A planetary science team wants to look for water ice near the Moon's south pole. It needs a small four-wheeled lunar rover, powered by the sun. The rover must drive between sites, show the ground in stereo, and bring to an analyser the gas that soil from below the surface gives off when warmed. The sun there stays within about two degrees of the horizon, and some sites lie in shadow. Dust is fine and abrasive, and everything works in vacuum.

Two rovers are built a year. One flies; its twin does the same work in ground tests, at full Earth weight.

The team supplies a gas analyser (110 × 100 × 120 mm, 1.1 kg), a neutron detector (96 × 120 × 50 mm, 0.85 kg) and a ground radar (120 × 60 × 60 mm, 0.5 kg). The radar's antenna, 180 × 80 × 90 mm with a 200 × 116 mm face, must look straight down. The lander holds the rover with up to eight M6 release bolts, placed where the rover wants them, and gives 28 V at up to 2 A in transit.

The maker is a small space-hardware firm with general machining, sheet, plastics, printing and electronics work in house. It has outside suppliers for castings, mouldings, forgings, coatings and catalogue parts.

| Target | Value |
|---|---|
| Mass | 30 kg |
| Size at work, width × length × height | within 750 × 950 × 1,120 mm |
| Height in transit | at most 550 mm |
| Speed on level ground | at least 5 m/min |
| Stones to cross, all wheels on the ground | 75 mm high |
| Depth reached in soil | at least 150 mm |
| Height of the cameras | at least 800 mm |
| Supply at work | 28 V, 60 W |
| Work in shadow | 4 h |
| Electronics, also asleep | above -20 °C |
| Upward force on the soil tool | 200 N |
| Forward push on the cameras | 100 N |
| Launch | 50 g |

# The design

**One rover, two weights**

I start with a mass estimate: body with instruments 22.5 kg, two rockers 5.2, four wheels 3.2, drill carriage 2.0, mast 0.5, differential 0.2. That makes 33.6 kg, already above the target, so I size everything for it. The rover weighs 330 N on Earth and 54 N on the Moon. Strength is set by launch and the ground twin, and grip by the Moon.

At two rovers a year no tool pays back. Nearly every piece I make is cut from plate, bar, tube or sheet by milling, turning, routing or laser.

**Turning and keeping four wheels down**

Steered wheels would let the rover turn without scrubbing. But a wheel 250 mm across and 122 wide, swung 43° for a turn on the spot, cuts about 9 mm into the body's side, and needs four more drives. I choose skid steering. With friction 0.7, an upper bound for the turn is 0.7 × 330 N × 0.255 m / (4 × 0.269 m) = 55 N a wheel, or 6.8 N m. On the Moon it is 1.1 N m. The wheel gearmotor gives 5 N m rated and 10 peak, so the twin may turn on hard floors only briefly. At 8 rpm the rover makes 6.3 m/min. A magnetic detent in each motor holds 3.5 N m without power.

Springs fail on the change of weight. One that sags 30 mm under 82 N on Earth sags 5 mm on the Moon, and can't follow a 75 mm stone. So each side gets a free rocker, and a cross bar links the two, which holds the body at their mean pitch. With opposite wheels on stones each rocker tilts asin(75/510) = 8.5°. Stops stand at 15°.

If all weight rests on one axle, each rocker carries 165 N × 0.255 m = 42 N m. At the 50 mm lever that is 840 N in the link, against 4.2 kN for its rod ends. The arm tube, 25 × 1.5 in 6061, sees 165 N × 0.2 m / 614 mm³ = 54 MPa of bending at the hub. Its cross pins lie on the neutral axis.

The wheel's rim, blades and spokes are laser-cut 5052, welded to each other and to a turned hub; tabs place the blades, and notches in the hub the spokes. Two 20 × 37 × 9 angular-contact bearings stand back to back in a titanium housing that reaches into the wheel. With the tread's inner edge on a stone, the inner bearing takes 165 N × 95.5/20 = 790 N. None of it reaches the gearhead. A felt ring and a PTFE lip seal keep dust out, and a 1 mm laminate washer slows heat into the wheel. Drill spindle and wheels share bearings, spacers, nut and seals; the pivots share the outer spacer, threaded ring and seals.

**A sun that never climbs**

A flat panel on the roof would catch at most sin 2°, about 3.5 %, of the sunlight. I stand two panels, 750 × 260 mm, along the sides. Each has 48 cells in three strings of 16, and gives about 50 W in full sun at 28 °C, but 41 W at 107 °C. Only one side is lit at a time, and head-on sun gives nothing, so the rover parks side-on. The battery covers the rest: 28 cells × 3.6 V × 3.4 Ah = 343 Wh, or 5.7 h at 60 W.

The upright panels leave the roof free as radiator. Its 0.11 m² of white paint sheds just over 30 W at 0 °C, above the 23 W that the parked rover takes with its instruments off. Computer, radios and four board boxes hang under it. Two 20 W heaters with thermostats serve sleep and shadow.

**The body**

Floor and walls are 4 mm phenolic laminate, routed and screwed to an aluminium frame; the side walls are also bonded to its 12 mm bars. Aluminium sheet of 2 mm weighs about the same, near 5.5 kg/m², but conducts heat several hundred times better. Three milled stiffeners cross the floor. Two of them carry the titanium hold-downs: 25.2 kg at 50 g is 12.4 kN, or 3.1 kN a bolt when it pulls straight up; sideways, tipping adds to that. The other four bolts hold the rocker ends at about 1 kN each, so the pivots don't carry the wheels through launch. The radar's antenna looks straight down through the floor.

**Soil to gas without a transfer**

I could lift a sample into an oven, but that needs a transfer, a door and a seal that work in dust. Instead a hollow auger encloses the soil round a heated rod that stands still. Gas enters the rod and leaves through a heated line.

The auger hangs on a carriage with 300 mm of stroke, and starts 118 mm above the ground, so it reaches 182 mm. The carriage runs on two 10 mm rods in ball bushes. A Tr8x2 screw turning at 60 rpm feeds it at 2 mm/s. Pushing 400 N takes about 0.35 N m at friction 0.15, and the motor gives 0.4. The auger's motor gives 1.7 N m for the 1.5 I allow.

On the Moon the feed must stay gentle: with the mass over the pivots, 54 N × 255/455 = 30 N at the auger lifts the front, its right wheel already at about 25 N. Battery and drill lie ahead of the pivots, which helps. A load cell between nut and carriage stops the feed at 20 N there, and at 150 N on Earth. At launch the 2 kg carriage pulls 1 kN. A pin puller on the 7075 tower head is meant to take that load past cell and screw.

**Seeing far, travelling low**

A fixed mast would break the transit height, so it folds back onto the roof. The rover turns to pan, and the head's two cameras, 116 mm apart for stereo, look 40° down. A 100 N push gives 48 N m at the hinge. The stop pin, 17 mm above the axis, takes 2.8 kN, or 113 MPa in double shear; the 25 × 1 tube sees 102 MPa at its foot. Raising the mast on Earth takes about 2 N m of the motor's 4. A second pin puller locks it in its cradle.

**Leads and access**

Wheel cables run inside the rocker tubes and through the hollow pivots, where they only twist. Mast leads run inside the tube and loop behind the hinge; the drill's leads hang in loops. Board plugs are coded by pin-out.

Frame, rockers' pivots and differential go together first. Drill, analyser, radar and battery follow, then the roof with its units, the rockers, the mast and the panels. The front wall, with the neutron detector, and the rear wall close the body once the leads inside are plugged, and come off first for service. Wheels go on last, then the safing plug; pulling it cuts every rail behind it.

**Check against the brief**

- Mass: missed, 33.6 kg estimated against 30. Can the lander carry 3.6 kg more? Leaving out all three instruments would save only 2.45 kg.
- Size: met, 660 × 826 × 1,005 mm to the antenna's tip. Transit height: met, 490 mm over the folded head.
- Speed: met at rated motor speed, 6.3 m/min.
- Stones: to be tested. Swing and clearance suffice for 75 mm, but climbing that high also depends on grip. The lowest points are the rocker lugs at 84 mm and, under the body, the drill's rod cups at 95. The nose stands ahead of the wheels, so stones above about 115 mm hit it first.
- Depth: to be tested. The reach is 182 mm on level ground, but whether 20 N of feed gets there depends on the soil. Cameras: met, 918 mm.
- 60 W: missed at peaks. Parked with all instruments on, the rover takes up to 51 W, and the heating rod adds 20. The rod's supply also feeds the driver boards, 1 W, and the motors' heaters, up to 7 × 2 = 14 W. Even with the analyser as the only instrument on, 60 - 23 - 1 - 20 - 14 = 2 W would be left for the rod. So the motors' heaters and each instrument have switches of their own. While the rod heats, the computer leaves only the analyser on, and holds the rod to 60 - 23 - 1 - 20 = 16 W. Whether that warms the soil has to be tested. For driving, with instruments and motors' heaters off, 60 - 23 - 1 = 36 W are left, but at rated torque the wheel motors take 4 × 0.7 A × 25 V = 70 W. What the drives need on the Moon has to be tested, and their limit worked out from that. The heaters of roof and battery obey only their thermostats, and can add 40 and 10 W at any time. The battery covers such peaks; the average has to be tested.
- 28 V: missed on a low battery, whose rail falls from 29 V to 21. Can the team's instruments work on that? If not, they need a converter.
- Shadow: to be tested, 5.7 h nominal. At 5 °C the roof sheds about 33 W, of which its heaters make up 10 when the units give 23. That leaves 343 / 70 = 4.9 h, less in the cold.
- Above -20 °C: missed by the mast's cameras and the outer sensors, and asleep also by the motors' Hall sensors and, on a low battery, by the roof; to be tested for the rest. Thermostats that switch on only at -20 °C would come too late, so the roof's switch on at 0 °C and off at 10, each within 3 K. At 10 °C the roof sheds 36 W, still less than the 40 that the heaters give at 28 V. Its corners may lie 10 K below the heaters: 31 W shed over 0.11 m² and led 130 mm outward through 3 mm of aluminium cost about 5 K sideways, and as much lengthwise. The bare roof, 1.5 kg, cools by 1.4 K a minute, so I allow 2 K for lag. That leaves 0 - 3 - 10 - 2 = -15 °C as long as the heaters keep up, but the leak through the 0.5 mm PET blankets is unproven. Asleep, the heaters alone must make up the 31 W. At 25 V they give 40 × (25/28)² = 32 W, but at the empty battery's 21 V only 22.5 W, on which the roof settles near -21 °C. They must be stronger; how much, within the lander's 56 W, has to be worked out. The mast's cameras are out of reach of that warmth and need a heater of their own. Its power, with what head and tube lose, its place and its lead down the mast have to be worked out. Sun sensor, load cell and the switches of drill and mast also lie outside the warm body without heaters; I still have to calculate what warmth they need. The motors' heaters hang on the motor bus, which is off asleep, so the Hall sensors in the motors get no warmth then. They need a supply that works asleep, which has to be worked out too; how far they cool while the rod heats has to be tested. Sleep then takes more charge.
- 200 N on the auger: missed standing free. The front lifts at 330 N × 255/455 = 185 N on Earth, and at 30 N on the Moon. Does the team want that thrust, or only the strength? Thrust would need an anchor. Strength is to be tested with the twin bolted to the stand below; the load cell is rated for 500 N.
- 100 N on the cameras: missed by the twin standing free. With its wheels blocked, 100 N × 0.918 m = 92 N m tips it forward against 330 N × 0.255 m = 84 N m. So it gets a fixed stand, not in the model yet, for this test and for work at the raised mast: two C-beams bent from 4 mm steel, 300 mm long, 50 wide and 115 high, bolted to the test floor. One lies across under each pair of hold-downs, and two M6 bolts go up into them. The front pair is 350 mm ahead of the pivots, so the weight alone holds 330 N × 0.35 m = 115 N m. The mast is to be tested as an assembly; the pin's 113 MPa stand against about 400 in shear for a stainless dowel, the tube's 102 against 240 at yield.
- 50 g: to be tested. The drill lock's arm may give enough to put an estimated 480 N into nut and screw, close to the cell's 500. The arm's stiffness must be calculated, and the arm thickened if it gives that much.
- Dust and vacuum: to be tested. What rolls has PFPE vacuum grease, what slides runs dry.

Phenolic laminate can give off gas near lenses and analyser. I have every routed piece baked in vacuum before it is bonded; samples still have to be checked for outgassing.

Open points, not yet in the model that follows:

- Holding up its release: the team's answers on mass, thrust and voltage, the power limit for the drives, the heaters for the mast's cameras and the outer sensors, the roof heaters' power on a low battery, the supply of the motors' heaters asleep, the lock arm's stiffness.
- Needed for the tests: the twin's fixed stand.

design.py (build123d, millimetres) builds the pieces and their assembly, and ends with product, the parts list, where each made piece names the folder of its shop programs. Its other words: bodies: what moves as one, the first standing still; joins: how the copies of a body hold; joints: a tree, each at 0 in the pose drawn; stops: copies that meet at the end of a range; loops: pins that close a linkage; couples: gears, screws, belts and cables; followers: pushed along until they touch; rolls: how it runs on the floor; cables: drawn only; order: each copy with the way it comes from, and how far; show: about six seconds of the product at work; along: threaded on before the wire is fixed; bends: pressed aside as the other moves; digs: goes into the ground; yearly: how many are made in a year; spec: the ratings, loads, sizes and flows of such a product; drives: what moves each axis; tools: tool points with their payload; unit: two parts of one bought reducer or screw. Part 1 of 6:

FILE: design.py
import math

from build123d import *

# Lunar polar rover. It drives toward -y, its left side is +x; the origin lies on the ground under the rocker pivots.

X, Y, Z = Vector(1, 0, 0), Vector(0, 1, 0), Vector(0, 0, 1)
SIDES = (-1, 1)
CORNERS = [(side, end) for side in SIDES for end in (-1, 1)]
UP = (Align.CENTER, Align.CENTER, Align.MIN)
DOWN = (Align.CENTER, Align.CENTER, Align.MAX)
PITCH = {2: 0.4, 2.5: 0.45, 3: 0.5, 4: 0.7, 5: 0.8, 6: 1, 8: 1.25, 10: 1.5}  # ISO 261 coarse threads
CLEAR = {2: 2.4, 2.5: 2.9, 3: 3.4, 4: 4.5, 5: 5.5}  # ISO 273 medium clearance holes
SUNK = {3: 6.72, 4: 8.96}  # ISO 10642 heads
LEAD_IN, SLIP, BOND, GRIP = 0.5, 0.04, 0.1, 0.08  # chamfer, play of a pilot and of a bonded seat, interference of a seal or plug


def four(a, b):
    return [(i * a, j * b) for i in (-1, 1) for j in (-1, 1)]


def ring_of(circle, count, start=0):
    turns = [math.radians(start + 360 * k / count) for k in range(count)]
    return [(circle / 2 * math.cos(t), circle / 2 * math.sin(t)) for t in turns]


def pair(point):
    return [(side * point[0], point[1]) for side in SIDES]


def turns(count, start=0):
    return [Rot(Z=start + 360 * k / count) for k in range(count)]


def shifted(points, centre):
    return [(x + centre[0], y + centre[1]) for x, y in points]


# Wheels
WHEEL_D, WHEEL_W, WHEELBASE, TRACK = 250, 122, 510, 538
AXLE_Z, WHEEL_X = WHEEL_D / 2, (TRACK + WHEEL_W) / 2
RIM_D, RIM_T, BLADE_T = 226, 1.5, 2
GROUSERS, SPOKES = 14, 7
STEP = 360 / GROUSERS
SLOT_L, SLOT_W, SLOT_ROW = 44, 14, 27
TAB_L, TAB_ROW, TAB_PLAY = 10, 42, 0.2
SPOKE_T, STRUT_W, STRUT_ROOT = 3, 7, 10  # a strut's width at the rim and at the hub
PLATE_D, PLATE_T, PLATE_IN, INSULATOR_T = 72, 3, 5, 1
HUB_IN = PLATE_IN + PLATE_T + INSULATOR_T  # depths are taken inward from the wheel's outer edge
HUB_D, HUB_BODY, HUB_BORE, HUB_L, HUB_FLANGE, HUB_WEB = 66, 61, 45, 30, 4, 12
HUB_SCREWS, AXLE_SCREWS = ring_of(52, SPOKES), ring_of(18, 6, 30)

# Bearing set of the wheels, the rocker pivots and the drill spindle
NOSE_D, SEAT_D, SHOULDER_D, RING_M, RING_L, RING_THREAD = 44, 37, 33.5, 40, 10, 7
LAND_D, SEAL_D, SEAL_L, FELT_T, LIP_T, SPACER_L = 28, 34, 4, 2, 2, 11
AXLE_D, BEARING_W, NUT_T = 20, 9, 6  # 71904 bearings, KM4 nut
STACK = RING_L + 2 * BEARING_W + SPACER_L

# Gearmotors: diameter, length, pilot, shaft and its length, screws and their circle, key after DIN 6885 (width, radius of its keyway, length)
LARGE = dict(d=32, length=80, pilot=20, shaft=8, reach=21, screw=3, circle=26, key=(3, 5.4, 11))
SMALL = dict(d=27, length=40, pilot=10, shaft=6, reach=16, screw=2.5, circle=18, key=(2, 3.9, 8))
KEY_W, KEY_TOP = LARGE["key"][:2]
FLAT, PLUG_H = 0.5, 6

# Wheel drives
NOSE_IN, WEB_IN, WEB_T, FLANGE_IN, FLANGE_T = 12, 63, 4, 129, 4
FLANGE_D, SPIGOT_D, CUP_BORE = 62, 42, 38
FLANGE_SCREWS = ring_of(52, 4, 45)
AXLE_END = NOSE_IN + STACK + NUT_T + 2

# Rockers and differential
ROCK, SLOPE = 15, 8
PIVOT_Z = AXLE_Z + WHEELBASE / 2 * math.tan(math.radians(SLOPE))
ARM_L = WHEELBASE / 2 / math.cos(math.radians(SLOPE))
ARM_W, TUBE_D, ARM_WALL, SOCKET_FROM, SOCKET_TO, ARM_PIN, PASSAGE = 32, 25, 1.5, 31, 56, 44, 16
ARM_X = WHEEL_X - FLANGE_IN - FLANGE_T - ARM_W  # inner face of a rocker
PIVOT_D, PIVOT_W, PIVOT_BORE, PIVOT_PILOT, PIVOT_NUT = 25, 7, 16, 24, 7  # 6805 bearings, KM5 nut
PIVOT_SCREWS = ring_of(38, 4, 45)
PIVOT_SINK, BOSS_D, LABYRINTH = (8, 2.5), 42, 0.5
LUG_W, LUG_R, LUG_CUP = 20, 40, 12  # 90 degree cups for the lander's M6 release bolts, which hold the rockers for launch
LEVER_L, LEVER_T, TOE_Y, TOE_R = 50, 10, 26, 6
LINK_L, BALL_W, ROD_END_L, LINK_GRIP = 150, 8, 33, 10
BAR_T, POST_SCREWS = 10, ring_of(36, 4, 45)

# Body
HALF_W, FRONT, BELLY, EAVE = 148, -405, 117, 407
REAR, WALL, ROOF_T, BAR = 290, 4, 3, 12
IN_X, IN_FRONT, IN_REAR, DECK, ROOF_Z = HALF_W - WALL, FRONT + WALL, REAR - WALL, BELLY + WALL, EAVE + ROOF_T
BAR_X, CLEAR_X = IN_X - BAR / 2, IN_X - BAR
BAR_ZS = (DECK + BAR / 2, EAVE - BAR / 2)
SIDE_YS, DECK_YS, POST_ZS, TRUNK_ZS = (-320, -120, 80, 230), (-370, -290, -160, -30, 110, 250), (200, 340), (240, 370)
POST_YS = (IN_FRONT + BAR / 2, IN_REAR - BAR / 2)
SIDE_SCREWS = [(y, z) for y in SIDE_YS for z in BAR_ZS] + [(y, z) for y in POST_YS for z in POST_ZS] + [(0, z) for z in TRUNK_ZS]
TRUNK_T, TRUNK_W = 8, 70
SILL_H, SILL_W, SILL_T, SILL_XS, SILL_FOOT = 35, 20, 4, (-90, 0, 90), 12
BEAM_H, BEAM_W, BEAM_T = 40, 80, 5
TRUSS_W, TRUSS_YS, TRUSS_END = 60, (0, LINK_L, -350), 12
TRUSS_SCREWS = four(124, 22) + four(62, 26)
FRAME_SCREWS = [(y + side * TRUSS_END, BAR_ZS[0]) for y in TRUSS_YS[1:] for side in SIDES]  # through wall and longeron into the stiffeners' ends
INSERTS, COLLARS, INSERT_D = shifted(four(56, 58), (0, 269)), [(0, 377), (24, 377)], 9
STRIP_T, STRIP_TOP, STRIP_FOOT, TOOTH_TOP, TOOTH_W, TOOTH_XS, STRIP_Z = 1.5, 137, 25, 155, 42, (-99, 0, 99), 147
STRIP_XS = [x + side * 12 for x in TOOTH_XS for side in SIDES]
BROW_W, BROW_T, BROW_H, BROW_FOOT, BROW_END, EDGE_W = 190, 1, 9, 12, 14, 7
CLEAT_T, TOP_CLEAT, LOW_CLEAT = 1, (37, 38), (26, 35)
TOP_CLEAT_X, LOW_CLEAT_X, CLEAT_SCREW = (BROW_W + TOP_CLEAT[0]) / 2 + 1, HALF_W - LOW_CLEAT[0] / 2, (12.5, 388)
TOP_SCREWS, LOW_SCREW, HIGH_SCREW = [p for x, z in pair(CLEAT_SCREW) for p in pair((TOP_CLEAT_X + x, z))], (BAR_X, 168), (BAR_X, 352)
HOLD_DOWN_X, HOLD_DOWN_D, HOLD_DOWN_FLANGE, HOLD_DOWN_NUT = 114, 14, 26, 7
HOLD_DOWNS, UMBILICAL_AT = [p for y in TRUSS_YS[1:] for p in pair((HOLD_DOWN_X, y))], (-55, -300)
BLANKET_T, RADIATOR_FRONT = 0.5, -150
WARMER, WARMER_YS = (36, 120, 0.5), (40, 170)  # the survival heaters under the roof
SOCKETS, SOCKET_HOLE, SOCKET_FLANGE, REAR_EYE, EYE_HOLE, EYE_SCREWS = [(-70, 230), (70, 230)], 16.2, 22, (0, 320), 14.4, pair((12, 0))

PIVOT_LIP = HALF_W + FLANGE_T - 2  # outer face of the outer pivot bearing
PIVOT_NOSE = PIVOT_LIP - 2 * PIVOT_W - SPACER_L - RING_L
PIVOT_MOUTH = PIVOT_LIP + 0.5 + SEAL_L + FELT_T + LIP_T
LEVER_X = PIVOT_NOSE + RING_L - SPACER_L - LEVER_T
LINK_X, LINK_Z = LEVER_X - BALL_W / 2, PIVOT_Z + LEVER_L
DIFF_Z = LINK_Z - BALL_W / 2 - BAR_T

# Solar panels
PANEL_L, PANEL_H, PANEL_Y, PANEL_Z, PANEL_T, FILM_T, STANDOFF = 750, 260, -71, 324, 3, 0.5, 6
CELL_L, CELL_H, CELL_T, CROP, COLUMNS, ROWS, COLUMN, ROW, CELL_TOP = 88, 37, 0.5, (15, 12), 8, 6, 92, 40, 124
CELLS = [((c - (COLUMNS - 1) / 2) * COLUMN, CELL_TOP - r * ROW) for r in range(ROWS) for c in range(COLUMNS)]
PANEL_SCREWS = [(c * COLUMN, CELL_TOP - r * ROW - 7) for r in (1, 3, 5) for c in (-3, 0, 3)]
PAD_L, PAD_H, PAD_T, SCREW_WAY = 62, 11, 0.5, 7
PANEL_RIB, PANEL_RIB_Y = (16, 252), -374
LEAD_Y, LEAD_V, STANDOFF_D = PANEL_Y + 13, CELL_TOP - 4 * ROW - 7, 6

# Mast; the hinge's pieces are drawn about its axis
MAST_Y, HINGE_Z, MAST_TOP, MAST_WALL = -358, 435, 919, 1
COLLAR_Z, COLLAR_D, COLLAR_L = 687, 29, 18
FOOT_W, FOOT_SQUARE, FOOT_TOP, SLEEVE_D, SOCKET_FLOOR, EXIT_Z = 29, 28, 40, 28, 16, 11
SLEEVE_RIB_W, SLEEVE_RIB_R = 3, 17.5
CHEEK_IN, CHEEK_T, CHEEK_FRONT, CHEEK_REAR, CHEEK_TOP, BASE_W, BASE_T = 15, 6, -22, 28, 29, 66, 5
CHEEK_OUT, HINGE_H = CHEEK_IN + CHEEK_T, HINGE_Z - ROOF_Z
BASE_SCREWS = [(side * 28, y) for side in SIDES for y in (-17, 22)]
BASE_DOWELS, BASE_DOWEL = pair((28, 2.5)), 3
CLOCK_PIN, CLOCK_PIN_L, CLOCK_PLAY, CLOCK_IN = 2, 6, 0.05, 7  # pins at the back place and clock foot, collar and plug on the tube while their bonds cure
PIN_D, BUSH_D, PIN_HEAD, STOP_AT, LATCH_Z = 10, 12, 32, (-FOOT_W / 2 - 2, 17), 23.5
ADAPTER_L, ADAPTER_D, ADAPTER_T, ADAPTER_SCREWS = 17, 39, 3, ring_of(33, 3, -90)
DUCT_Y, DUCT_D, MOTOR_DUCT, THIN_DUCT = 20, 14, (70, 24), 5.5
LEAD_DUCT, LEAD_BORE = 16, 9  # passes a motor's plug, and is closed by a split grommet
MICRO_D, MICRO_L, MICRO_NOSE, MICRO_THREAD = 4, 8, 3, {"Coaxial": 2.5, "Signal": 3}  # screwed plugs that pass every bush of the mast and the hood
RAIL_Y, RAIL_L, RAIL_X, RAIL_DROP, RAIL_M, RAIL_SCREWS = -250, 32, 7, {"Coaxial": 16, "Signal": 28}, 5, pair((10, SILL_FOOT))  # the mast's leads plug in under the roof
SWITCH, FOLD_SWITCH_X = (16, 10, 4), 9
HEAD_W, HEAD_H, HEAD_L, HEAD_CUT, HEAD_TILT, COVER_T = 168, 30, 26, 9, 40, 2
HEAD_FLUTE_R, HEAD_FLUTE, HEAD_FLUTE_PITCH = 3.2, 1, 6
EYE_X, WINDOW_D, WINDOW_T, LAMP = 58, 22, 1.5, (10, 4)
HEAD_FLOOR, CAMERA_W, CAMERA_L, LENS_D = 4, 20, 14, 14
COVER_SCREWS, CAMERA_SCREWS = four(38, 11), [(side * EYE_X + x, 0) for side in SIDES for x in (-7, 7)]
PERCH_W, PERCH_T, PERCH_FRONT, PERCH_REAR, PERCH_LEG, PERCH_SCREW, PLUG_T, PLUG_X = 52, 3, 15, 22, 24, (20, 16), 3, 8
AERIAL_D, AERIAL_L, AERIALS = 10, 80, [(14, 17), (19, 0)]
CRADLE_Y, CRADLE_X = MAST_Y + COLLAR_Z - HINGE_Z, 11
LOCK_PIN, LOCK_STROKE, LOCK_M, LOCK_BODY, EAR_X, LOCK_DUCT = 5, 6, 10, (24, 32), 24.5, (12, -135)  # the mast's launch lock
LOCK_EYE_L, MAST_EYE_W, DRILL_EYE_W = 8, 5.6, 5.1  # each lock's pin enters a slot

# Hood over the drill tower, and its cap
HOOD_X, HOOD_Y, HOOD_H, HOOD_T = (-132, -17), (-326, 14), 53, 1.5
HOOD_FOOT, HOOD_TAB, HOOD_YS = 15, 30, (DECK_YS[1], DECK_YS[3])
HOOD_SCREWS = [(x, y) for x in (-BAR_X, HOOD_X[1] + 8) for y in HOOD_YS]
CAP_AT, CAP_W, CAP_L, CAP_H, CAP_TAIL = (-96, -118), 68, 250, 16, 7
CAP_SCREWS = pair((20, -119)) + pair((20, 39))
CAP_ROOMS = [(-113, -59, 11.5), (-56, 33, 8.8), (45, 122, 5.5)]  # from, to and depth; the heating rod's flange rises into the first, the feed gears turn in the second
SUN_AT, SUN_W, SUN_H, SUN_SCREWS, SUN_DUCT = (-81, -258), 28, 14, [(0, -9), (0, 9)], (-46, -258)
SUN_DROP = (-22, -50)  # where the sun sensor's lead goes through the roof

# Drill; its pieces are drawn about the lead screw
DRILL_AT, STROKE = (-92, -150), 300
MODULE, TEETH, GEAR_W, GEAR_HUB, HUB_WALL, BACKLASH = 1, 40, 6, 6, 5, 0.1
MESH = MODULE * TEETH
AUGER_Y, TOWER_W, TOWER_FRONT, TOWER_REAR, TOWER_T, RODS, ROD_SEAT = -50, 68, -20, 58, 6, pair((21, 11)), 2
CARRIAGE_H, CARRIAGE_Y, DECK_T, NECK_W, NECK_L = 22, (-118, -16, 23), 8, 16, 8
GUIDE_L, GUIDE_D, GUIDE_LIP, ROD_CUP_D = 47, 19, 1, 24  # linear ball bushes 10 x 19, medium length
CARRIAGE_Z = DECK + TOWER_T + STROKE + 1
TOWER_Z = CARRIAGE_Z + CARRIAGE_H + 2  # underside of the top plate
TOWER_SCREWS, SPINE_X, SPINE_T, SPINE_W, SPINE_LEG = [(-12, -14), (12, -14), (-27, 48), (27, 48)], 18, 2, 74, 60
SPINE_HOLE_Z, TIE_L, TIE_X, TIE_DROPS = 355, 64, 22, (12, 27)
LOCK_ARM_T, LOCK_ARM_H, LOCK_ARM_GAP, LOCK_ARM_REAR = 8, 20, 5.5, 50  # the tower head's arm carries the drill's launch lock
GUARD_T, GUARD_IN, GUARD_X, BRUSH_T, BRUSH_LAP, BRUSH_GAP = 1, 12, 26, 1.5, 6, 0.1
SLOT_AT, SLOT_D = (DRILL_AT[0], DRILL_AT[1] + AUGER_Y - MESH / 2), NOSE_D + 6  # the floor's opening
FLOOR_BRUSH, FLIGHT_LAP = (100, 96), 2
BAY_X, BAY_YS, BAY_T, BAY_FLANGE, BAY_DUCTS = -18, (-280, -69), 0.5, 12, [(-132, 330), (-79, SPINE_HOLE_Z)]
SCREW_D, SCREW_LEAD, JOURNAL_D, SMALL_SEAT, SMALL_W, END_FLOAT = 8, 2, 6, 15, 5, 0.3  # Tr8x2, 696 bearings
NUT_SCREWS, GAUGE_SCREWS, GAUGE_D, GAUGE_H, GAUGE_Z = ring_of(16, 4, 45), ring_of(18, 4), 24, 9, 6  # the load cell stands between carriage and nut
QUILL_L, QUILL_PILOT, QUILL_BORE, QUILL_SCREWS = 88, 26, 22, ring_of(35, 4, 45)
CASE_W, CASE_L, CASE_H, CASE_T, CASE_SCREWS = 58, 92, 19, 5, four(24, 41)
CASE_Y, GEAR_Z = AUGER_Y - MESH / 2, CARRIAGE_Z + DECK_T + 1
NOSE_Z, TIP_Z, CUTTER_T, CUTTER_H, CUTTER_OUT, CUTTER_POINT, CUTTER_RELIEF = CARRIAGE_Z - QUILL_L, BELLY + 1, 3, 13, 7, 130, 20  # carbide drill tip after DIN 8010
AUGER_Z, AUGER_L, WINDOW_Z, AUGER_WINDOW = TIP_Z + CUTTER_OUT, 209, 184, 8
AUGER_D, AUGER_CORE, AUGER_BORE, FLUTED, FLIGHT, FLIGHT_T, STUB_L, TOP_D = 28, 23, 18, 174, 12, 2, 15, 16
GEAR_KEY_W, GEAR_KEY_H, GEAR_KEY_L, GEAR_KEYSEAT, GEAR_KEYWAY = 5, 3, 10, 1.9, 9.2  # low key after DIN 6885-3
HEATER_AT, HEATER_SCREWS, HEATER_FLANGE = (0, MESH / 2), pair((14, 0)), (36, 16, 7)
HEATER_D, HEATER_TIP, HEATER_BORE, INLETS, PORT_Z = 8, TIP_Z + CUTTER_H + 2, 2, (20, 38, 56), 2.8
GAS_SEAL_D, GAS_SEAL_L, ROD_BUSH_D, ROD_BUSH_L = 14, 3, 10, 10
SPIRAL_WIRE, SPIRAL_PITCH, SPIRAL_TURNS, SPIRAL_Z = 4, 18, 9, HEATER_TIP + 7
WASHER_D, WASHER_T = 8, 2  # laminate washers keep the heat in the heating rod and in the battery

# Battery
PACK_AT, CELL_PITCH, SERIES, PARALLEL, CELL_D, CELL_LONG = (67, -230), 21, 7, 4, 18.4, 65
PACK_W, PACK_L, PACK_T, STRAP_T, FRAME_T, FRAME_ZS, PILLAR_D = 108, 152, 3, 0.5, 6, (8, 52), 8
CELL_BAY = 18.8  # for 18650 cells, which go up to 18.6
CELL_CAP = 0.3  # a flat top stands this far over the can's rim
PILLARS = four(47, 63)
PACK_XS = [(k - (PARALLEL - 1) / 2) * CELL_PITCH for k in range(PARALLEL)]
PACK_YS = [(k - (SERIES - 1) / 2) * CELL_PITCH for k in range(SERIES)]
PACK_Z, PACK_H = DECK + WASHER_T + PACK_T, CELL_LONG + 2 * STRAP_T
PILLAR_L = PACK_H + 0.5  # the top plate stays clear of the longest cells
WRAP_W, WRAP_L, WRAP_H, WRAP_SLOT, PACK_LEAD = 2 * (CLEAR_X - PACK_AT[0]), 176, 103, (26, 8), (15, -30)

# Electronics and instruments
BOARD_L, CHARGER_L, BOARD_W, BOARD_R, BOARD_T = 122, 66, 94, 4, 1.6
BOX_END, BOX_W, BOX_H, BOX_FLOOR, BOSS_H, LID_T = 9, 104, 9.5, 3, 3, 1.5
BOX_AT, BOARD_LS = [(-78, -19), (76, -245), (76, -95), (76, 55)], [CHARGER_L] + 3 * [BOARD_L]  # charger, power, mechanism drivers, wheel drivers
HAT_W, HAT_H = 64, 11
PLUG_ROW, PLUG_XS, BOARD_TOP = 39, (-39, -13, 13, 39), BOX_FLOOR + BOSS_H + BOARD_T
# Latched connectors, two rows at 2 mm pitch on the Harwin L-Tek footprint: the pins in a row, and the span of two coding ribs.
# Each pin-out has a span of its own, so no plug enters a header with another pin-out, whether centred, shifted or turned round.
CODES = {"Sensor": (2, 2), "Survival": (2, 3), "Panel": (3, 4), "Charge": (3, 5), "Bus": (4, 6), "Probe": (5, 7), "Motor": (5, 8),
         "Instrument": (6, 10), "Computer": (7, 12), "Battery": (8, 14), "Arming": (9, 16), "Umbilical": (10, 18)}
PINS, CODE_RIB = {kind: pins for kind, (pins, span) in CODES.items()}, 1
HEADER_W, HEADER_H, HEADER_WALL, HEADER_FLOOR, LATCH_T, LATCH_H, BARB, PLUG_TOP = 6, 5.6, 0.9, 1.5, 0.6, 7.5, 0.4, 16
CHARGER_PLUGS = [("Panel", -4, -PLUG_ROW), ("Panel", 14, -PLUG_ROW), ("Charge", -16, PLUG_ROW)]
POWER_PLUGS = ([(kind, x, -PLUG_ROW) for kind, x in (("Umbilical", -39), ("Survival", -17), ("Charge", -1), ("Instrument", 19), ("Computer", 42))]
               + [(kind, x, PLUG_ROW) for kind, x in (("Battery", -40), ("Arming", -9), ("Bus", 19), ("Bus", 43))])
DRIVER_PLUGS = [("Motor", x, -PLUG_ROW) for x in PLUG_XS] + [(kind, x, PLUG_ROW) for kind, x in zip(["Bus"] + 3 * ["Sensor"], PLUG_XS)]
MECHANISM_PLUGS = [("Probe" if k == 2 else kind, x, y) for k, (kind, x, y) in enumerate(DRIVER_PLUGS)]  # its third channel serves the heating rod and the pin pullers
COMPUTER, RADIO, INERTIAL = (96, 96, 32), (60, 80, 24), (44, 44, 24)
ANALYSER, RADAR, DETECTOR, DETECTOR_FLANGE = (110, 100, 120), (120, 60, 60), (96, 120, 50), 3
DETECTOR_PLATE, DETECTOR_Z = (128, 132), sum(z for x, z in INSERTS) / 4
COMPUTER_AT, RADIO_AT, INERTIAL_AT = (70, 200), [(-80, 70), (-80, 170)], (-80, 240)
ANALYSER_AT, RADAR_AT, DISH_AT, DISH = (42, -88), (0, 228), (0, LINK_L / 2), (200, 116, 3)
DISH_SCREWS, CAVITY, CAVITY_R, DISH_SOCKET = four(62, LINK_L / 2 - 26), (180, 80, 87), 8, (40, 0)


def feet(size):
    return four(size[0] / 2 - 6, size[1] / 2 - 6)


def board_screws(long):
    """These three give the screws for a board of that length."""
    return four(long / 2 - 5, 42)


def lid_screws(long):
    return four(long / 2 + 5.5, 42)


def box_screws(long):
    return four(long / 2 + 5.5, 20)


FLOOR_SCREWS = ([(side * BAR_X, y) for side in SIDES for y in DECK_YS]
                + [(x, y) for x in SILL_XS for y in (IN_FRONT + SILL_FOOT, IN_REAR - SILL_FOOT)]
                + [p for y in TRUSS_YS for p in shifted(TRUSS_SCREWS, (0, y)) if p not in shifted(DISH_SCREWS, DISH_AT)])
KIT_SCREWS = shifted(TOWER_SCREWS, DRILL_AT) + shifted(feet(ANALYSER), ANALYSER_AT) + shifted(feet(RADAR), RADAR_AT)
ROOF_SCREWS = ([(side * BAR_X, y) for side in SIDES for y in DECK_YS if (side * BAR_X, y) not in HOOD_SCREWS]
               + [(DRILL_AT[0] + x, DRILL_AT[1] + TOWER_REAR + SPINE_T + SILL_FOOT) for x in (-TIE_X, 0, TIE_X)] + [(x, IN_REAR - SILL_FOOT) for x in SILL_XS])
RACK_SCREWS = ([p for at, long in zip(BOX_AT, BOARD_LS) for p in shifted([(y, x) for x, y in box_screws(long)], at)] + shifted(feet(COMPUTER), COMPUTER_AT)
               + [p for at in RADIO_AT for p in shifted(feet(RADIO), at)] + shifted(feet(INERTIAL), INERTIAL_AT) + shifted(RAIL_SCREWS, (0, RAIL_Y)))
FRONT_SCREWS = TOP_SCREWS + pair(LOW_SCREW) + pair(HIGH_SCREW) + [(x, STRIP_Z) for x in STRIP_XS]
REAR_SCREWS = [(x, z) for x in STRIP_XS for z in (STRIP_Z, EAVE - STRIP_Z + DECK)] + pair(LOW_SCREW) + pair(HIGH_SCREW) + shifted(EYE_SCREWS, REAR_EYE)


# ---------------------------------------------------------------- features that many pieces share

def aim(point, way, x=None):
    """A place whose z points along way: out of a hole, or toward a screw's head."""
    return Plane(origin=point, x_dir=x, z_dir=way).location


def on(points, z, way=1):
    """Places on a level face that looks up, or down."""
    return [aim((x, y, z), Z * way, X) for x, y in points]


def chamfered(outline):
    """The corners (diameter, z) of an outline, in which a third number chamfers that corner."""
    corners = []
    for k, (d, z, *cut) in enumerate(outline):
        for other in (outline[k - 1], outline[(k + 1) % len(outline)]) if cut else ():
            share = cut[0] / math.hypot((other[0] - d) / 2, other[1] - z)
            corners.append((d + (other[0] - d) * share, z + (other[1] - z) * share))
        corners += [] if cut else [(d, z)]
    return corners


def turned(outline):
    with BuildPart() as piece:
        with BuildSketch(Plane.XZ):
            Polygon(*[(d / 2, z) for d, z in chamfered(outline)], align=None)
        revolve(axis=Axis.Z)
    return piece.part


def sleeve(bore, d, length, edge=0.3):
    return [(bore, 0, edge), (d, 0, edge), (d, length, edge), (bore, length, edge)]


def point_of(d):
    return d / 2 * math.tan(math.radians(20))


def drilled(places, d, depth, mouth=0):
    """Plain holes, with a 90 degree mouth of that diameter."""
    top = [(mouth, 0), (d, (d - mouth) / 2)] if mouth else [(d, 0)]
    hole = turned([(0, 0), *top, (d, -depth), (0, -depth)])
    with Locations(*places):
        add(hole, mode=Mode.SUBTRACT)


def countersunk(places, m, depth):
    drilled(places, CLEAR[m], depth, SUNK[m])


def tapped(places, m, depth):
    """Blind threads: the tap drill goes three pitches deeper."""
    core, deep = m - PITCH[m], depth + 3 * PITCH[m]
    hole = turned([(0, 0), (m, 0), (m, -depth), (core, -depth), (core, -deep), (0, -deep - point_of(core))])
    with Locations(*places):
        add(hole, mode=Mode.SUBTRACT)


def holes(points, d):
    """Round holes in a sketch."""
    with Locations(*points):
        Circle(d / 2, mode=Mode.SUBTRACT)


def folded(points, t):
    """The section of a sheet that lies to the left of these points, bent with an inner radius of one thickness."""
    points = [Vector(*p) for p in points]
    ways = [(b - a).normalized() for a, b in zip(points, points[1:])]
    lefts = [Z.cross(w) for w in ways]
    far = [p + (a + b) * (t / (1 + a.dot(b))) for p, a, b in zip(points, lefts[:1] + lefts, lefts + lefts[-1:])]
    with BuildSketch() as section:
        Polygon(*[(p.X, p.Y) for p in points + far[::-1]], align=None)
        for near, other, a, b in zip(points[1:], far[1:], ways, ways[1:]):
            for corner, inner in ((near, a.cross(b).Z < 0), (other, a.cross(b).Z > 0)):
                fillet(section.vertices().sort_by_distance(corner)[0], t if inner else 2 * t)
    return section.sketch


def round_corners(sketch, radius, *points):
    fillet([sketch.vertices().sort_by_distance(p)[0] for p in points], radius)


def open_keyseat(wide, floor, mouth, end):
    """A milled slot toward +x of a shaft, from its end face at z = mouth."""
    with BuildSketch(Plane.YZ.offset(floor)) as slot:
        with Locations((0, mouth)):
            SlotCenterToCenter(2 * abs(end - mouth), wide, rotation=90)
    return slot.sketch


def nose(z, way, seat):
    """The inside of a bearing housing from its open end at z: thread M40x1 of the ring, then the seat."""
    depths = [(RING_M, 0, LEAD_IN), (RING_M, RING_THREAD + 0.5), (RING_M - 1.1, RING_THREAD + 0.5), (RING_M - 1.1, RING_L - 0.2),
              (SEAT_D, RING_L - 0.2, LEAD_IN), (SEAT_D, seat), (SHOULDER_D, seat)]
    return [(d, z + way * n, *cut) for d, n, *cut in depths]


# ---------------------------------------------------------------- wheels

def make_rim():
    with BuildPart() as rim:
        Cylinder(RIM_D / 2, WHEEL_W)
        Cylinder(RIM_D / 2 - RIM_T, WHEEL_W, mode=Mode.SUBTRACT)
        with BuildSketch(*[Plane(turn * aim((RIM_D / 2 - 3 * RIM_T, 0, 0), X, Z)) for turn in turns(GROUSERS, STEP / 2)]):
            with Locations(*pair((SLOT_ROW, 0))):
                SlotOverall(SLOT_L, SLOT_W)
        extrude(amount=4 * RIM_T, mode=Mode.SUBTRACT)
        with Locations((0, 0, TAB_ROW), (0, 0, -TAB_ROW)):
            with PolarLocations(RIM_D / 2, GROUSERS):
                Box(4 * RIM_T, BLADE_T + TAB_PLAY, TAB_L + TAB_PLAY, mode=Mode.SUBTRACT)  # slots for the grousers' tabs
    return rim.part


def make_grouser():
    with BuildPart() as grouser:
        with BuildSketch() as blade:
            Rectangle((WHEEL_D - RIM_D) / 2, WHEEL_W, align=(Align.MIN, Align.CENTER))
            fillet(blade.vertices().group_by(Axis.X)[-1], 1.5)
            with Locations((0, TAB_ROW), (0, -TAB_ROW)):
                Rectangle(RIM_T, TAB_L, align=(Align.MAX, Align.CENTER))
        extrude(amount=BLADE_T)
    return grouser.part


def make_spoke():
    """Two struts from the hub to both edges of the rim; x is the radius, y the depth into the wheel."""
    root, tip, fork = HUB_BODY / 2, RIM_D / 2 - RIM_T, HUB_BODY / 2 + 9
    with BuildPart() as spoke:
        with BuildSketch() as web:
            Polygon((root, HUB_IN), (fork, HUB_IN), (tip, 1), (tip, 1 + STRUT_W), (fork, HUB_IN + STRUT_ROOT), (fork, HUB_IN + HUB_L - 10),
                    (tip, WHEEL_W - 11), (tip, WHEEL_W - 1), (fork, HUB_IN + HUB_L), (root, HUB_IN + HUB_L), align=None)
            round_corners(web, 3, (fork, HUB_IN + STRUT_ROOT), (fork, HUB_IN + HUB_L - 10))
        extrude(amount=SPOKE_T)
    return spoke.part


WHEEL_HUB = [(HUB_BORE, 0, LEAD_IN), (HUB_D, 0, LEAD_IN), (HUB_D, -HUB_FLANGE), (HUB_BODY, -HUB_FLANGE), (HUB_BODY, -HUB_L, 0.3),
             (HUB_BODY - 4, -HUB_L, 0.3), (HUB_BODY - 4, -HUB_WEB), (HUB_BORE, -HUB_WEB, LEAD_IN)]
NOTCH_W = SPOKE_T + TAB_PLAY


def make_wheel_hub():
    with BuildPart() as hub:
        add(turned(WHEEL_HUB))
        with BuildSketch():
            with PolarLocations(HUB_D / 2, SPOKES, STEP):
                SlotCenterToCenter(HUB_D - HUB_BODY, NOTCH_W)  # notches that space the spokes
        extrude(amount=-HUB_FLANGE, mode=Mode.SUBTRACT)
        drilled(on(HUB_SCREWS, 0), 3, HUB_WEB)
    return hub.part


def make_hub_insulator():
    with BuildPart() as washer:  # keeps the ground's cold from the drive
        with BuildSketch():
            Circle(HUB_D / 2)
            holes([(0, 0)], HUB_BORE + 0.4)
            holes(HUB_SCREWS, CLEAR[3])
        extrude(amount=INSULATOR_T)
    return washer.part


HUB_PLATE = [(0, 0), (PLATE_D, 0, LEAD_IN), (PLATE_D, -PLATE_T, 0.3), (HUB_BORE - 0.1, -PLATE_T), (HUB_BORE - 0.1, -2 * PLATE_T, LEAD_IN),
             (LAND_D + SLIP, -2 * PLATE_T, LEAD_IN), (LAND_D + SLIP, -PLATE_T), (0, -PLATE_T)]


def make_hub_plate():
    with BuildPart() as plate:
        add(turned(HUB_PLATE))
        countersunk(on(HUB_SCREWS, 0), 3, PLATE_T)
        drilled(on(AXLE_SCREWS, 0), CLEAR[3], PLATE_T)
    return plate.part


# ---------------------------------------------------------------- wheel drives

AXLE_FROM, KEYED, KEYWAY_L, AXLE_BORE = PLATE_IN + PLATE_T, 16, 18, 11.5
AXLE = [(AXLE_BORE, -AXLE_FROM, 0.3), (LAND_D, -AXLE_FROM, 1), (LAND_D, -NOSE_IN - RING_L), (AXLE_D, -NOSE_IN - RING_L), (AXLE_D, -AXLE_END, 0.7),
        (LARGE["shaft"] + SLIP, -AXLE_END, LEAD_IN), (LARGE["shaft"] + SLIP, KEYED - AXLE_END), (AXLE_BORE, KEYED - AXLE_END + point_of(AXLE_BORE - LARGE["shaft"]))]


def make_axle():
    with BuildPart() as axle:
        add(turned(AXLE))
        with Locations((0, 0, -AXLE_END)):
            Box(KEY_TOP, KEY_W, KEYWAY_L, align=(Align.MIN, Align.CENTER, Align.MIN), mode=Mode.SUBTRACT)
        tapped(on(AXLE_SCREWS, -AXLE_FROM), 3, 7)
    return axle.part


SPIGOT_END = FLANGE_IN + 2 * FLANGE_T
DRIVE_HOUSING = [*nose(-NOSE_IN, -1, STACK), (SHOULDER_D, -WEB_IN), (LARGE["pilot"] + SLIP, -WEB_IN), (LARGE["pilot"] + SLIP, -WEB_IN - WEB_T, LEAD_IN),
                 (CUP_BORE, -WEB_IN - WEB_T), (CUP_BORE, -SPIGOT_END, 0.3), (SPIGOT_D - SLIP, -SPIGOT_END, LEAD_IN), (SPIGOT_D - SLIP, -FLANGE_IN - FLANGE_T),
                 (FLANGE_D, -FLANGE_IN - FLANGE_T, 0.3), (FLANGE_D, -FLANGE_IN, 0.3), (NOSE_D, -FLANGE_IN), (NOSE_D, -NOSE_IN, LEAD_IN)]


def motor_screws(motor):
    return ring_of(motor["circle"], 4, 45)


def make_drive_housing():
    with BuildPart() as housing:
        add(turned(DRIVE_HOUSING))
        drilled(on(motor_screws(LARGE), -WEB_IN), CLEAR[3], WEB_T)
        drilled(on(FLANGE_SCREWS, -FLANGE_IN), CLEAR[4], FLANGE_T)
    return housing.part


BEARING_RING = [(LAND_D + 1, 0), (RING_M, 0, 0.7), (RING_M, -RING_THREAD, 0.7), (SEAT_D - 0.5, -RING_THREAD), (SEAT_D - 0.5, -RING_L),
                (SEAL_D, -RING_L, 0.3), (SEAL_D, -LIP_T), (LAND_D + 1, -LIP_T)]
RING_SLOT = (4, 1)


def make_bearing_ring():
    with BuildPart() as ring:  # thread M40x1
        add(turned(BEARING_RING))
        Box(2 * RING_M, *RING_SLOT, align=DOWN, mode=Mode.SUBTRACT)  # for the key
    return ring.part


def make_felt_ring():
    with BuildPart() as felt:
        with BuildSketch():
            Circle(SEAL_D / 2)
            holes([(0, 0)], LAND_D - 1)  # the shaft squeezes it by a seventh
        extrude(amount=FELT_T)
    return felt.part


# The two spacers of a bearing pair are ground together, equal within 0.002, so the nut gives the bearings' own light preload.
OUTER_SPACER = sleeve(SHOULDER_D, SEAT_D - 0.1, SPACER_L)
AXLE_SPACER = sleeve(AXLE_D + 0.1, AXLE_D + 4, SPACER_L)
PIVOT_SPACER = sleeve(PIVOT_D + 0.1, LAND_D, SPACER_L)


def make_outer_spacer():
    return turned(OUTER_SPACER)


def make_axle_spacer():
    return turned(AXLE_SPACER)


def make_pivot_spacer():
    return turned(PIVOT_SPACER)


# ---------------------------------------------------------------- rockers and differential

SOCKET, SOCKET_D, PASSAGE_L = aim((SOCKET_TO, 0, ARM_W / 2), X), TUBE_D + 2 * BOND, SOCKET_TO - 6
SPIGOT_SEAT, CUP_DEPTH, HUB_ROOM = FLANGE_T + 0.5, ARM_W - 3, ARM_W - 5


def tube_socket(angle):
    """The bonded seat of a rocker tube, the cable's passage and the cross pin's hole."""
    turn = Rot(Z=angle)
    drilled([turn * SOCKET], SOCKET_D, SOCKET_TO - SOCKET_FROM, SOCKET_D + 2 * LEAD_IN)
    drilled([turn * SOCKET], PASSAGE, PASSAGE_L)
    drilled([turn * Pos(ARM_PIN, 0, ARM_W)], 3, ARM_W)


LUG_CUPS = [aim((0, side * LUG_R, ARM_W / 2), Y * side) for side in SIDES]


def make_rocker_end():
    """One lug lies below and takes the lander's bolt; the other is a lifting point."""
    with BuildPart() as end:
        with BuildSketch() as outline:
            Circle(FLANGE_D / 2)
            Rectangle(SOCKET_TO, ARM_W, align=(Align.MIN, Align.CENTER))
            fillet(outline.vertices().filter_by_position(Axis.X, 0, FLANGE_D / 2 - 1), 12)
            RectangleRounded(LUG_W, 2 * LUG_R, 2)
            round_corners(outline, 6.5, *four(LUG_W / 2, FLANGE_D / 2 - 2))
        extrude(amount=ARM_W)
        drilled(LUG_CUPS, 6, LUG_CUP / 2, LUG_CUP)
        tapped(LUG_CUPS, 6, 13)
        drilled(on([(0, 0)], ARM_W), SPIGOT_D, SPIGOT_SEAT, SPIGOT_D + 2 * LEAD_IN)
        drilled(on([(0, 0)], ARM_W), CUP_BORE, CUP_DEPTH)
        tapped(on(FLANGE_SCREWS, ARM_W), 4, 10)
        tube_socket(0)
    return end.part


ARM_ANGLES = (-SLOPE, 180 + SLOPE)


def make_rocker_hub():
    with BuildPart() as hub:
        with BuildSketch() as outline:
            Circle(26)
            with Locations(*[Rot(Z=angle) for angle in ARM_ANGLES]):
                Rectangle(SOCKET_TO, ARM_W, align=(Align.MIN, Align.CENTER))
            fillet([v for v in outline.vertices() if math.hypot(v.X, v.Y) < 27], 12)
        extrude(amount=ARM_W)
        drilled(on([(0, 0)], 0, -1), PIVOT_PILOT, HUB_ROOM, PIVOT_PILOT + 2 * LEAD_IN)
        drilled(on(PIVOT_SCREWS, ARM_W), CLEAR[4], ARM_W)
        drilled(on(PIVOT_SCREWS, ARM_W), *PIVOT_SINK)
        for angle in ARM_ANGLES:
            tube_socket(angle)
    return hub.part


ARM_TUBE_L, TUBE_HOLE = 195, 3.1
TUBE_PINS = [aim((TUBE_D / 2, 0, end * (ARM_L / 2 - ARM_PIN)), X) for end in SIDES]


def make_rocker_tube():
    with BuildPart() as tube:
        Cylinder(TUBE_D / 2, ARM_TUBE_L)
        Cylinder(TUBE_D / 2 - ARM_WALL, ARM_TUBE_L, mode=Mode.SUBTRACT)
        drilled(TUBE_PINS, TUBE_HOLE, TUBE_D)
    return tube.part


# Outside the bearings stand a lip seal and a felt ring; the boss ends close to the shaft's flange, as a labyrinth.
BOSS_TOP = PIVOT_MOUTH - HALF_W
PIVOT_HOUSING = [*nose(PIVOT_NOSE - HALF_W, 1, PIVOT_LIP - PIVOT_NOSE)[:-1], (SEAL_D, PIVOT_LIP - HALF_W, 0.3), (SEAL_D, BOSS_TOP - LIP_T), (LAND_D + 1, BOSS_TOP - LIP_T),
                 (LAND_D + 1, BOSS_TOP, 0.3), (BOSS_D, BOSS_TOP, 0.3), (BOSS_D, FLANGE_T), (FLANGE_D, FLANGE_T, LEAD_IN), (FLANGE_D, 0, 0.3),
                 (NOSE_D - SLIP, 0), (NOSE_D - SLIP, PIVOT_NOSE - HALF_W, LEAD_IN)]


def make_pivot_housing():
    with BuildPart() as housing:
        add(turned(PIVOT_HOUSING))
        drilled(on(FLANGE_SCREWS, FLANGE_T), CLEAR[4], FLANGE_T)
    return housing.part


SHAFT_FLANGE, SHAFT_END, KEYSEAT_END = ARM_X - PIVOT_MOUTH - LABYRINTH, LEVER_X - PIVOT_NUT - 2 - ARM_X, LEVER_X + LEVER_T - ARM_X
LEVER_KEY_W, LEVER_KEY_H, KEYSEAT, LEVER_KEYWAY = 6, 4, 2.5, 14.2  # low key after DIN 6885-3
PIVOT_SHAFT = [(PIVOT_BORE, 3, 1), (PIVOT_PILOT - SLIP, 3, LEAD_IN), (PIVOT_PILOT - SLIP, 0), (50, 0, 0.3), (50, -SHAFT_FLANGE, LEAD_IN), (LAND_D, -SHAFT_FLANGE),
               (LAND_D, PIVOT_LIP - ARM_X, LEAD_IN), (PIVOT_D, PIVOT_LIP - ARM_X), (PIVOT_D, SHAFT_END, 1), (PIVOT_BORE, SHAFT_END, 1)]


def make_pivot_shaft():
    with BuildPart() as shaft:  # thread M25x1.5
        add(turned(PIVOT_SHAFT))
        drilled(on(PIVOT_SCREWS, 0), 4, SHAFT_FLANGE)
        extrude(open_keyseat(LEVER_KEY_W, PIVOT_D / 2 - KEYSEAT, SHAFT_END, KEYSEAT_END), KEYSEAT, mode=Mode.SUBTRACT)
    return shaft.part


# The lever's toes land on the stiffener at the ends of the rocker's swing.
TOE_DROP = (PIVOT_Z - DECK - BAR - TOE_R - TOE_Y * math.sin(math.radians(ROCK))) / math.cos(math.radians(ROCK)) + TOE_R


def make_lever():
    wide, top = TOE_Y + TOE_R, LEVER_L + 8
    with BuildPart() as lever:
        with BuildSketch() as outline:
            Polygon((-wide, -TOE_DROP), (wide, -TOE_DROP), (wide, 8), (7, top), (-7, top), (-wide, 8), align=None)
            fillet(outline.vertices(), TOE_R)
        extrude(amount=LEVER_T)
        drilled(on([(0, 0)], LEVER_T), PIVOT_D + SLIP, LEVER_T, PIVOT_D + 2 * LEAD_IN)
        drilled(on([(0, LEVER_L)], LEVER_T), 5, LEVER_T)
        Box(LEVER_KEYWAY, LEVER_KEY_W, LEVER_T, align=(Align.MIN, Align.CENTER, Align.MIN), mode=Mode.SUBTRACT)
    return lever.part


LINK_ROD_L, LINK_FLATS = LINK_L - 2 * (ROD_END_L - LINK_GRIP), 10


def make_link_rod():
    with BuildPart() as rod:
        with BuildSketch():
            RegularPolygon(LINK_FLATS / 2, 6, major_radius=False)
        extrude(amount=LINK_ROD_L)
        tapped(on([(0, 0)], LINK_ROD_L) + on([(0, 0)], 0, -1), 5, LINK_GRIP + 4)
    return rod.part


def make_differential_bar():
    with BuildPart() as bar:
        with BuildSketch() as outline:
            Polygon((0, 15), (-LINK_X - 7, 6), (-LINK_X - 7, -6), (0, -15), (LINK_X + 7, -6), (LINK_X + 7, 6), align=None)
            fillet(outline.vertices(), 5)
        extrude(amount=BAR_T)
        drilled(on([(0, 0)], 0, -1), BUSH_D, BAR_T, BUSH_D + 2 * LEAD_IN)
        drilled(on([(side * LINK_X, 0) for side in SIDES], BAR_T), 5, BAR_T)
    return bar.part


POST_SEAT, POST_FOOT, MAGNET_T = DIFF_Z - 1 - DECK - BAR, 5, 2
POST_TOP = POST_SEAT + 1 + BAR_T + MAGNET_T + 0.3
DIFFERENTIAL_POST = [(0, -3), (BUSH_D - SLIP, -3, LEAD_IN), (BUSH_D - SLIP, 0), (46, 0, 0.3), (46, POST_FOOT, LEAD_IN), (20, POST_FOOT), (20, POST_SEAT, LEAD_IN),
                     (PIN_D - SLIP, POST_SEAT), (PIN_D - SLIP, POST_TOP, LEAD_IN), (0, POST_TOP)]


def make_differential_post():
    with BuildPart() as post:
        add(turned(DIFFERENTIAL_POST))
        drilled(on(POST_SCREWS, POST_FOOT), CLEAR[4], POST_FOOT)
        tapped(on([(0, 0)], POST_TOP), 4, 9)
    return post.part


# ---------------------------------------------------------------- body

def between(x0, x1, y0, y1, radius=0, mode=Mode.ADD):
    with Locations(((x0 + x1) / 2, (y0 + y1) / 2)):
        if radius:
            RectangleRounded(x1 - x0, y1 - y0, radius, mode=mode)
        else:
            Rectangle(x1 - x0, y1 - y0, mode=mode)


ROD_CUPS = shifted(RODS, DRILL_AT)


def make_floor():
    with BuildPart() as floor:
        with BuildSketch():
            between(-IN_X, IN_X, IN_FRONT, IN_REAR)
            with Locations(SLOT_AT):
                SlotCenterToCenter(MESH, SLOT_D, rotation=90, mode=Mode.SUBTRACT)
            holes(ROD_CUPS, ROD_CUP_D + 0.4)
            holes([UMBILICAL_AT], SOCKET_HOLE)
            holes(HOLD_DOWNS, HOLD_DOWN_D + BOND)
            with Locations(DISH_AT):
                RectangleRounded(CAVITY[0] + 2, CAVITY[1] + 2, CAVITY_R + 1, mode=Mode.SUBTRACT)
            holes(shifted(DISH_SCREWS, DISH_AT), CLEAR[3])
        extrude(amount=WALL)
        countersunk(on(FLOOR_SCREWS + KIT_SCREWS + shifted(PILLARS, PACK_AT), 0, -1), 3, WALL)
    return floor.part


def make_side_wall():
    """Drawn in the rover's y and z."""
    with BuildPart() as wall:
        with BuildSketch():
            between(IN_FRONT, IN_REAR, BELLY, EAVE)
            holes([(0, PIVOT_Z)], NOSE_D + 2 * BOND)
            holes(shifted(FLANGE_SCREWS, (0, PIVOT_Z)) + FRAME_SCREWS, CLEAR[4])
            holes(SIDE_SCREWS, CLEAR[3])
            holes(shifted(PANEL_SCREWS, (PANEL_Y, PANEL_Z)), STANDOFF_D + BOND)
            holes([(LEAD_Y, PANEL_Z + LEAD_V)], LEAD_DUCT)
        extrude(amount=WALL)
    return wall.part


def make_front_wall():
    """Drawn in the rover's x and z."""
    with BuildPart() as wall:
        with BuildSketch():
            between(-HALF_W, HALF_W, BELLY + STRIP_T, EAVE)
            holes(INSERTS + COLLARS, INSERT_D + BOND)
            holes(FRONT_SCREWS, CLEAR[2.5])
        extrude(amount=WALL)
    return wall.part


def make_rear_wall():
    with BuildPart() as wall:
        with BuildSketch():
            between(-HALF_W, HALF_W, BELLY, EAVE)
            holes(SOCKETS, SOCKET_HOLE)
            holes([REAR_EYE], EYE_HOLE)
            holes(REAR_SCREWS, CLEAR[2.5])
        extrude(amount=WALL)
    return wall.part


HATCH = (HOOD_X[0] + 1, HOOD_X[1] - 7, DRILL_AT[1] + CARRIAGE_Y[0] - 8, DRILL_AT[1] + TOWER_REAR + SPINE_T + 3)

ROOF_DUCTS = [*shifted([MOTOR_DUCT], (0, MAST_Y)), LOCK_DUCT]


def make_roof():
    with BuildPart() as roof:
        with BuildSketch():
            between(-HALF_W, HALF_W, FRONT + BROW_T, REAR)
            between(*HATCH, radius=4, mode=Mode.SUBTRACT)
            holes([(0, MAST_Y + DUCT_Y)], DUCT_D)
            holes(ROOF_DUCTS, LEAD_DUCT)
            holes([SUN_DROP], THIN_DUCT)
            holes(shifted(BASE_SCREWS, (0, MAST_Y)), CLEAR[4])
            holes(shifted(BASE_DOWELS, (0, MAST_Y)), BASE_DOWEL + SLIP)
            holes(ROOF_SCREWS + HOOD_SCREWS[:2] + pair((CRADLE_X, CRADLE_Y)), CLEAR[3])
            holes(HOOD_SCREWS[2:], 3)
        extrude(amount=ROOF_T)
        countersunk(on(RACK_SCREWS, ROOF_T), 3, ROOF_T)
    return roof.part



def make_side_blanket():
    """Lies outside the wall, behind the panel; drawn in the rover's y and z."""
    with BuildPart() as blanket:
        with BuildSketch():
            between(IN_FRONT + BAR, IN_REAR - BAR, BELLY, EAVE + ROOF_T)
            holes([(0, PIVOT_Z)], FLANGE_D + 1)
            holes([(y, z) for y, z in SIDE_SCREWS if y not in POST_YS] + FRAME_SCREWS, 9)
            holes(shifted(PANEL_SCREWS, (PANEL_Y, PANEL_Z)), 13)
            holes([(LEAD_Y, PANEL_Z + LEAD_V)], LEAD_DUCT + 4)
        extrude(amount=BLANKET_T)
    return blanket.part


def make_front_blanket():
    """Lies inside the wall, round the neutron detector."""
    with BuildPart() as blanket:
        with BuildSketch():
            between(1 - CLEAR_X, CLEAR_X - 1, DECK + SILL_H + 1, EAVE - BEAM_H - 1)
            with Locations((0, DETECTOR_Z)):
                RectangleRounded(*[side + 2 for side in DETECTOR_PLATE], 6, mode=Mode.SUBTRACT)
        extrude(amount=BLANKET_T)
    return blanket.part


def make_rear_blanket():
    with BuildPart() as blanket:
        with BuildSketch():
            between(-HALF_W, HALF_W, BELLY, EAVE)
            holes(SOCKETS, SOCKET_FLANGE + 1)
            holes([REAR_EYE], EYE_HOLE + 1)
            holes(REAR_SCREWS, 6)
        extrude(amount=BLANKET_T)
    return blanket.part


def make_belly_blanket():
    with BuildPart() as blanket:
        with BuildSketch():
            between(-IN_X, IN_X, FRONT + STRIP_FOOT + 2, IN_REAR)
            between(-IN_X, SLOT_AT[0] + FLOOR_BRUSH[0] / 2 + 1, *[SLOT_AT[1] + end * (FLOOR_BRUSH[1] / 2 + 1) for end in SIDES], mode=Mode.SUBTRACT)
            holes(ROD_CUPS, ROD_CUP_D + 1)
            holes(HOLD_DOWNS, HOLD_DOWN_FLANGE + 1)
            holes([UMBILICAL_AT], SOCKET_FLANGE + 1)
            with Locations(DISH_AT):
                RectangleRounded(DISH[0] + 2, DISH[1] + 2, 9, mode=Mode.SUBTRACT)
        extrude(amount=BLANKET_T)
    return blanket.part


def make_roof_blanket():
    """Covers the front of the roof, and so trims the radiator to 0.11 m2."""
    hood_front, hood_side = HOOD_Y[0] - 1, HOOD_X[1] + 1
    with BuildPart() as blanket:
        with BuildSketch():
            between(-HALF_W, HALF_W, FRONT + BROW_FOOT + 1, RADIATOR_FRONT)
            between(-HALF_W, hood_side, hood_front, RADIATOR_FRONT, mode=Mode.SUBTRACT)
            between(hood_side, hood_side + HOOD_FOOT, hood_front, HOOD_YS[0] + HOOD_TAB / 2 + 1, mode=Mode.SUBTRACT)
            between(-BASE_W / 2 - 1, BASE_W / 2 + 1, MAST_Y + CHEEK_FRONT - 1, hood_front, mode=Mode.SUBTRACT)
            holes(ROOF_SCREWS, SCREW_WAY)
            holes(ROOF_DUCTS[:1], LEAD_DUCT + 4)
        extrude(amount=BLANKET_T)
    return blanket.part


BAY_Z, BAY_GAP = (DECK + EAVE) / 2, 0.3
BAY_H = EAVE - DECK - 2 * BAY_GAP


def make_bay_wall():
    """Shuts the drill off from battery and electronics; its flanges are bonded to the right wall between the longerons."""
    front, rear = BAY_YS
    with BuildPart() as wall:
        with BuildSketch():
            add(folded([(-IN_X, front + BAY_FLANGE), (-IN_X, front), (BAY_X, front), (BAY_X, rear), (-IN_X, rear), (-IN_X, rear - BAY_FLANGE)], BAY_T))
        extrude(amount=BAY_H / 2, both=True)
        with Locations(*[(-BAR_X, (front + rear) / 2, z - BAY_Z) for z in BAR_ZS]):
            Box(BAR + 2 * BAY_GAP, rear - front, BAR + 2 * BAY_GAP, mode=Mode.SUBTRACT)
        drilled([aim((BAY_X, y, z - BAY_Z), X) for y, z in BAY_DUCTS], LEAD_DUCT, BAY_T)
    return wall.part


LONGERON_HOLES = [aim((BAR / 2, y, 0), X) for y, z in FRAME_SCREWS]
LONGERON_TAPS = on([(0, y) for y in DECK_YS], BAR / 2) + [aim((BAR / 2, y, 0), X) for y in SIDE_YS]
POST_TAPS, CLEAT_TAPS = [aim((BAR / 2, 0, z), X) for z in POST_ZS], [aim((0, BAR / 2, z), Y) for x, z in (LOW_SCREW, HIGH_SCREW)]


def make_longeron():
    with BuildPart() as bar:
        with Locations((0, IN_FRONT, 0)):
            Box(BAR, IN_REAR - IN_FRONT, BAR, align=(Align.CENTER, Align.MIN, Align.CENTER))
        drilled(LONGERON_TAPS, 3, BAR)
        drilled(LONGERON_HOLES, CLEAR[4], BAR)
    return bar.part
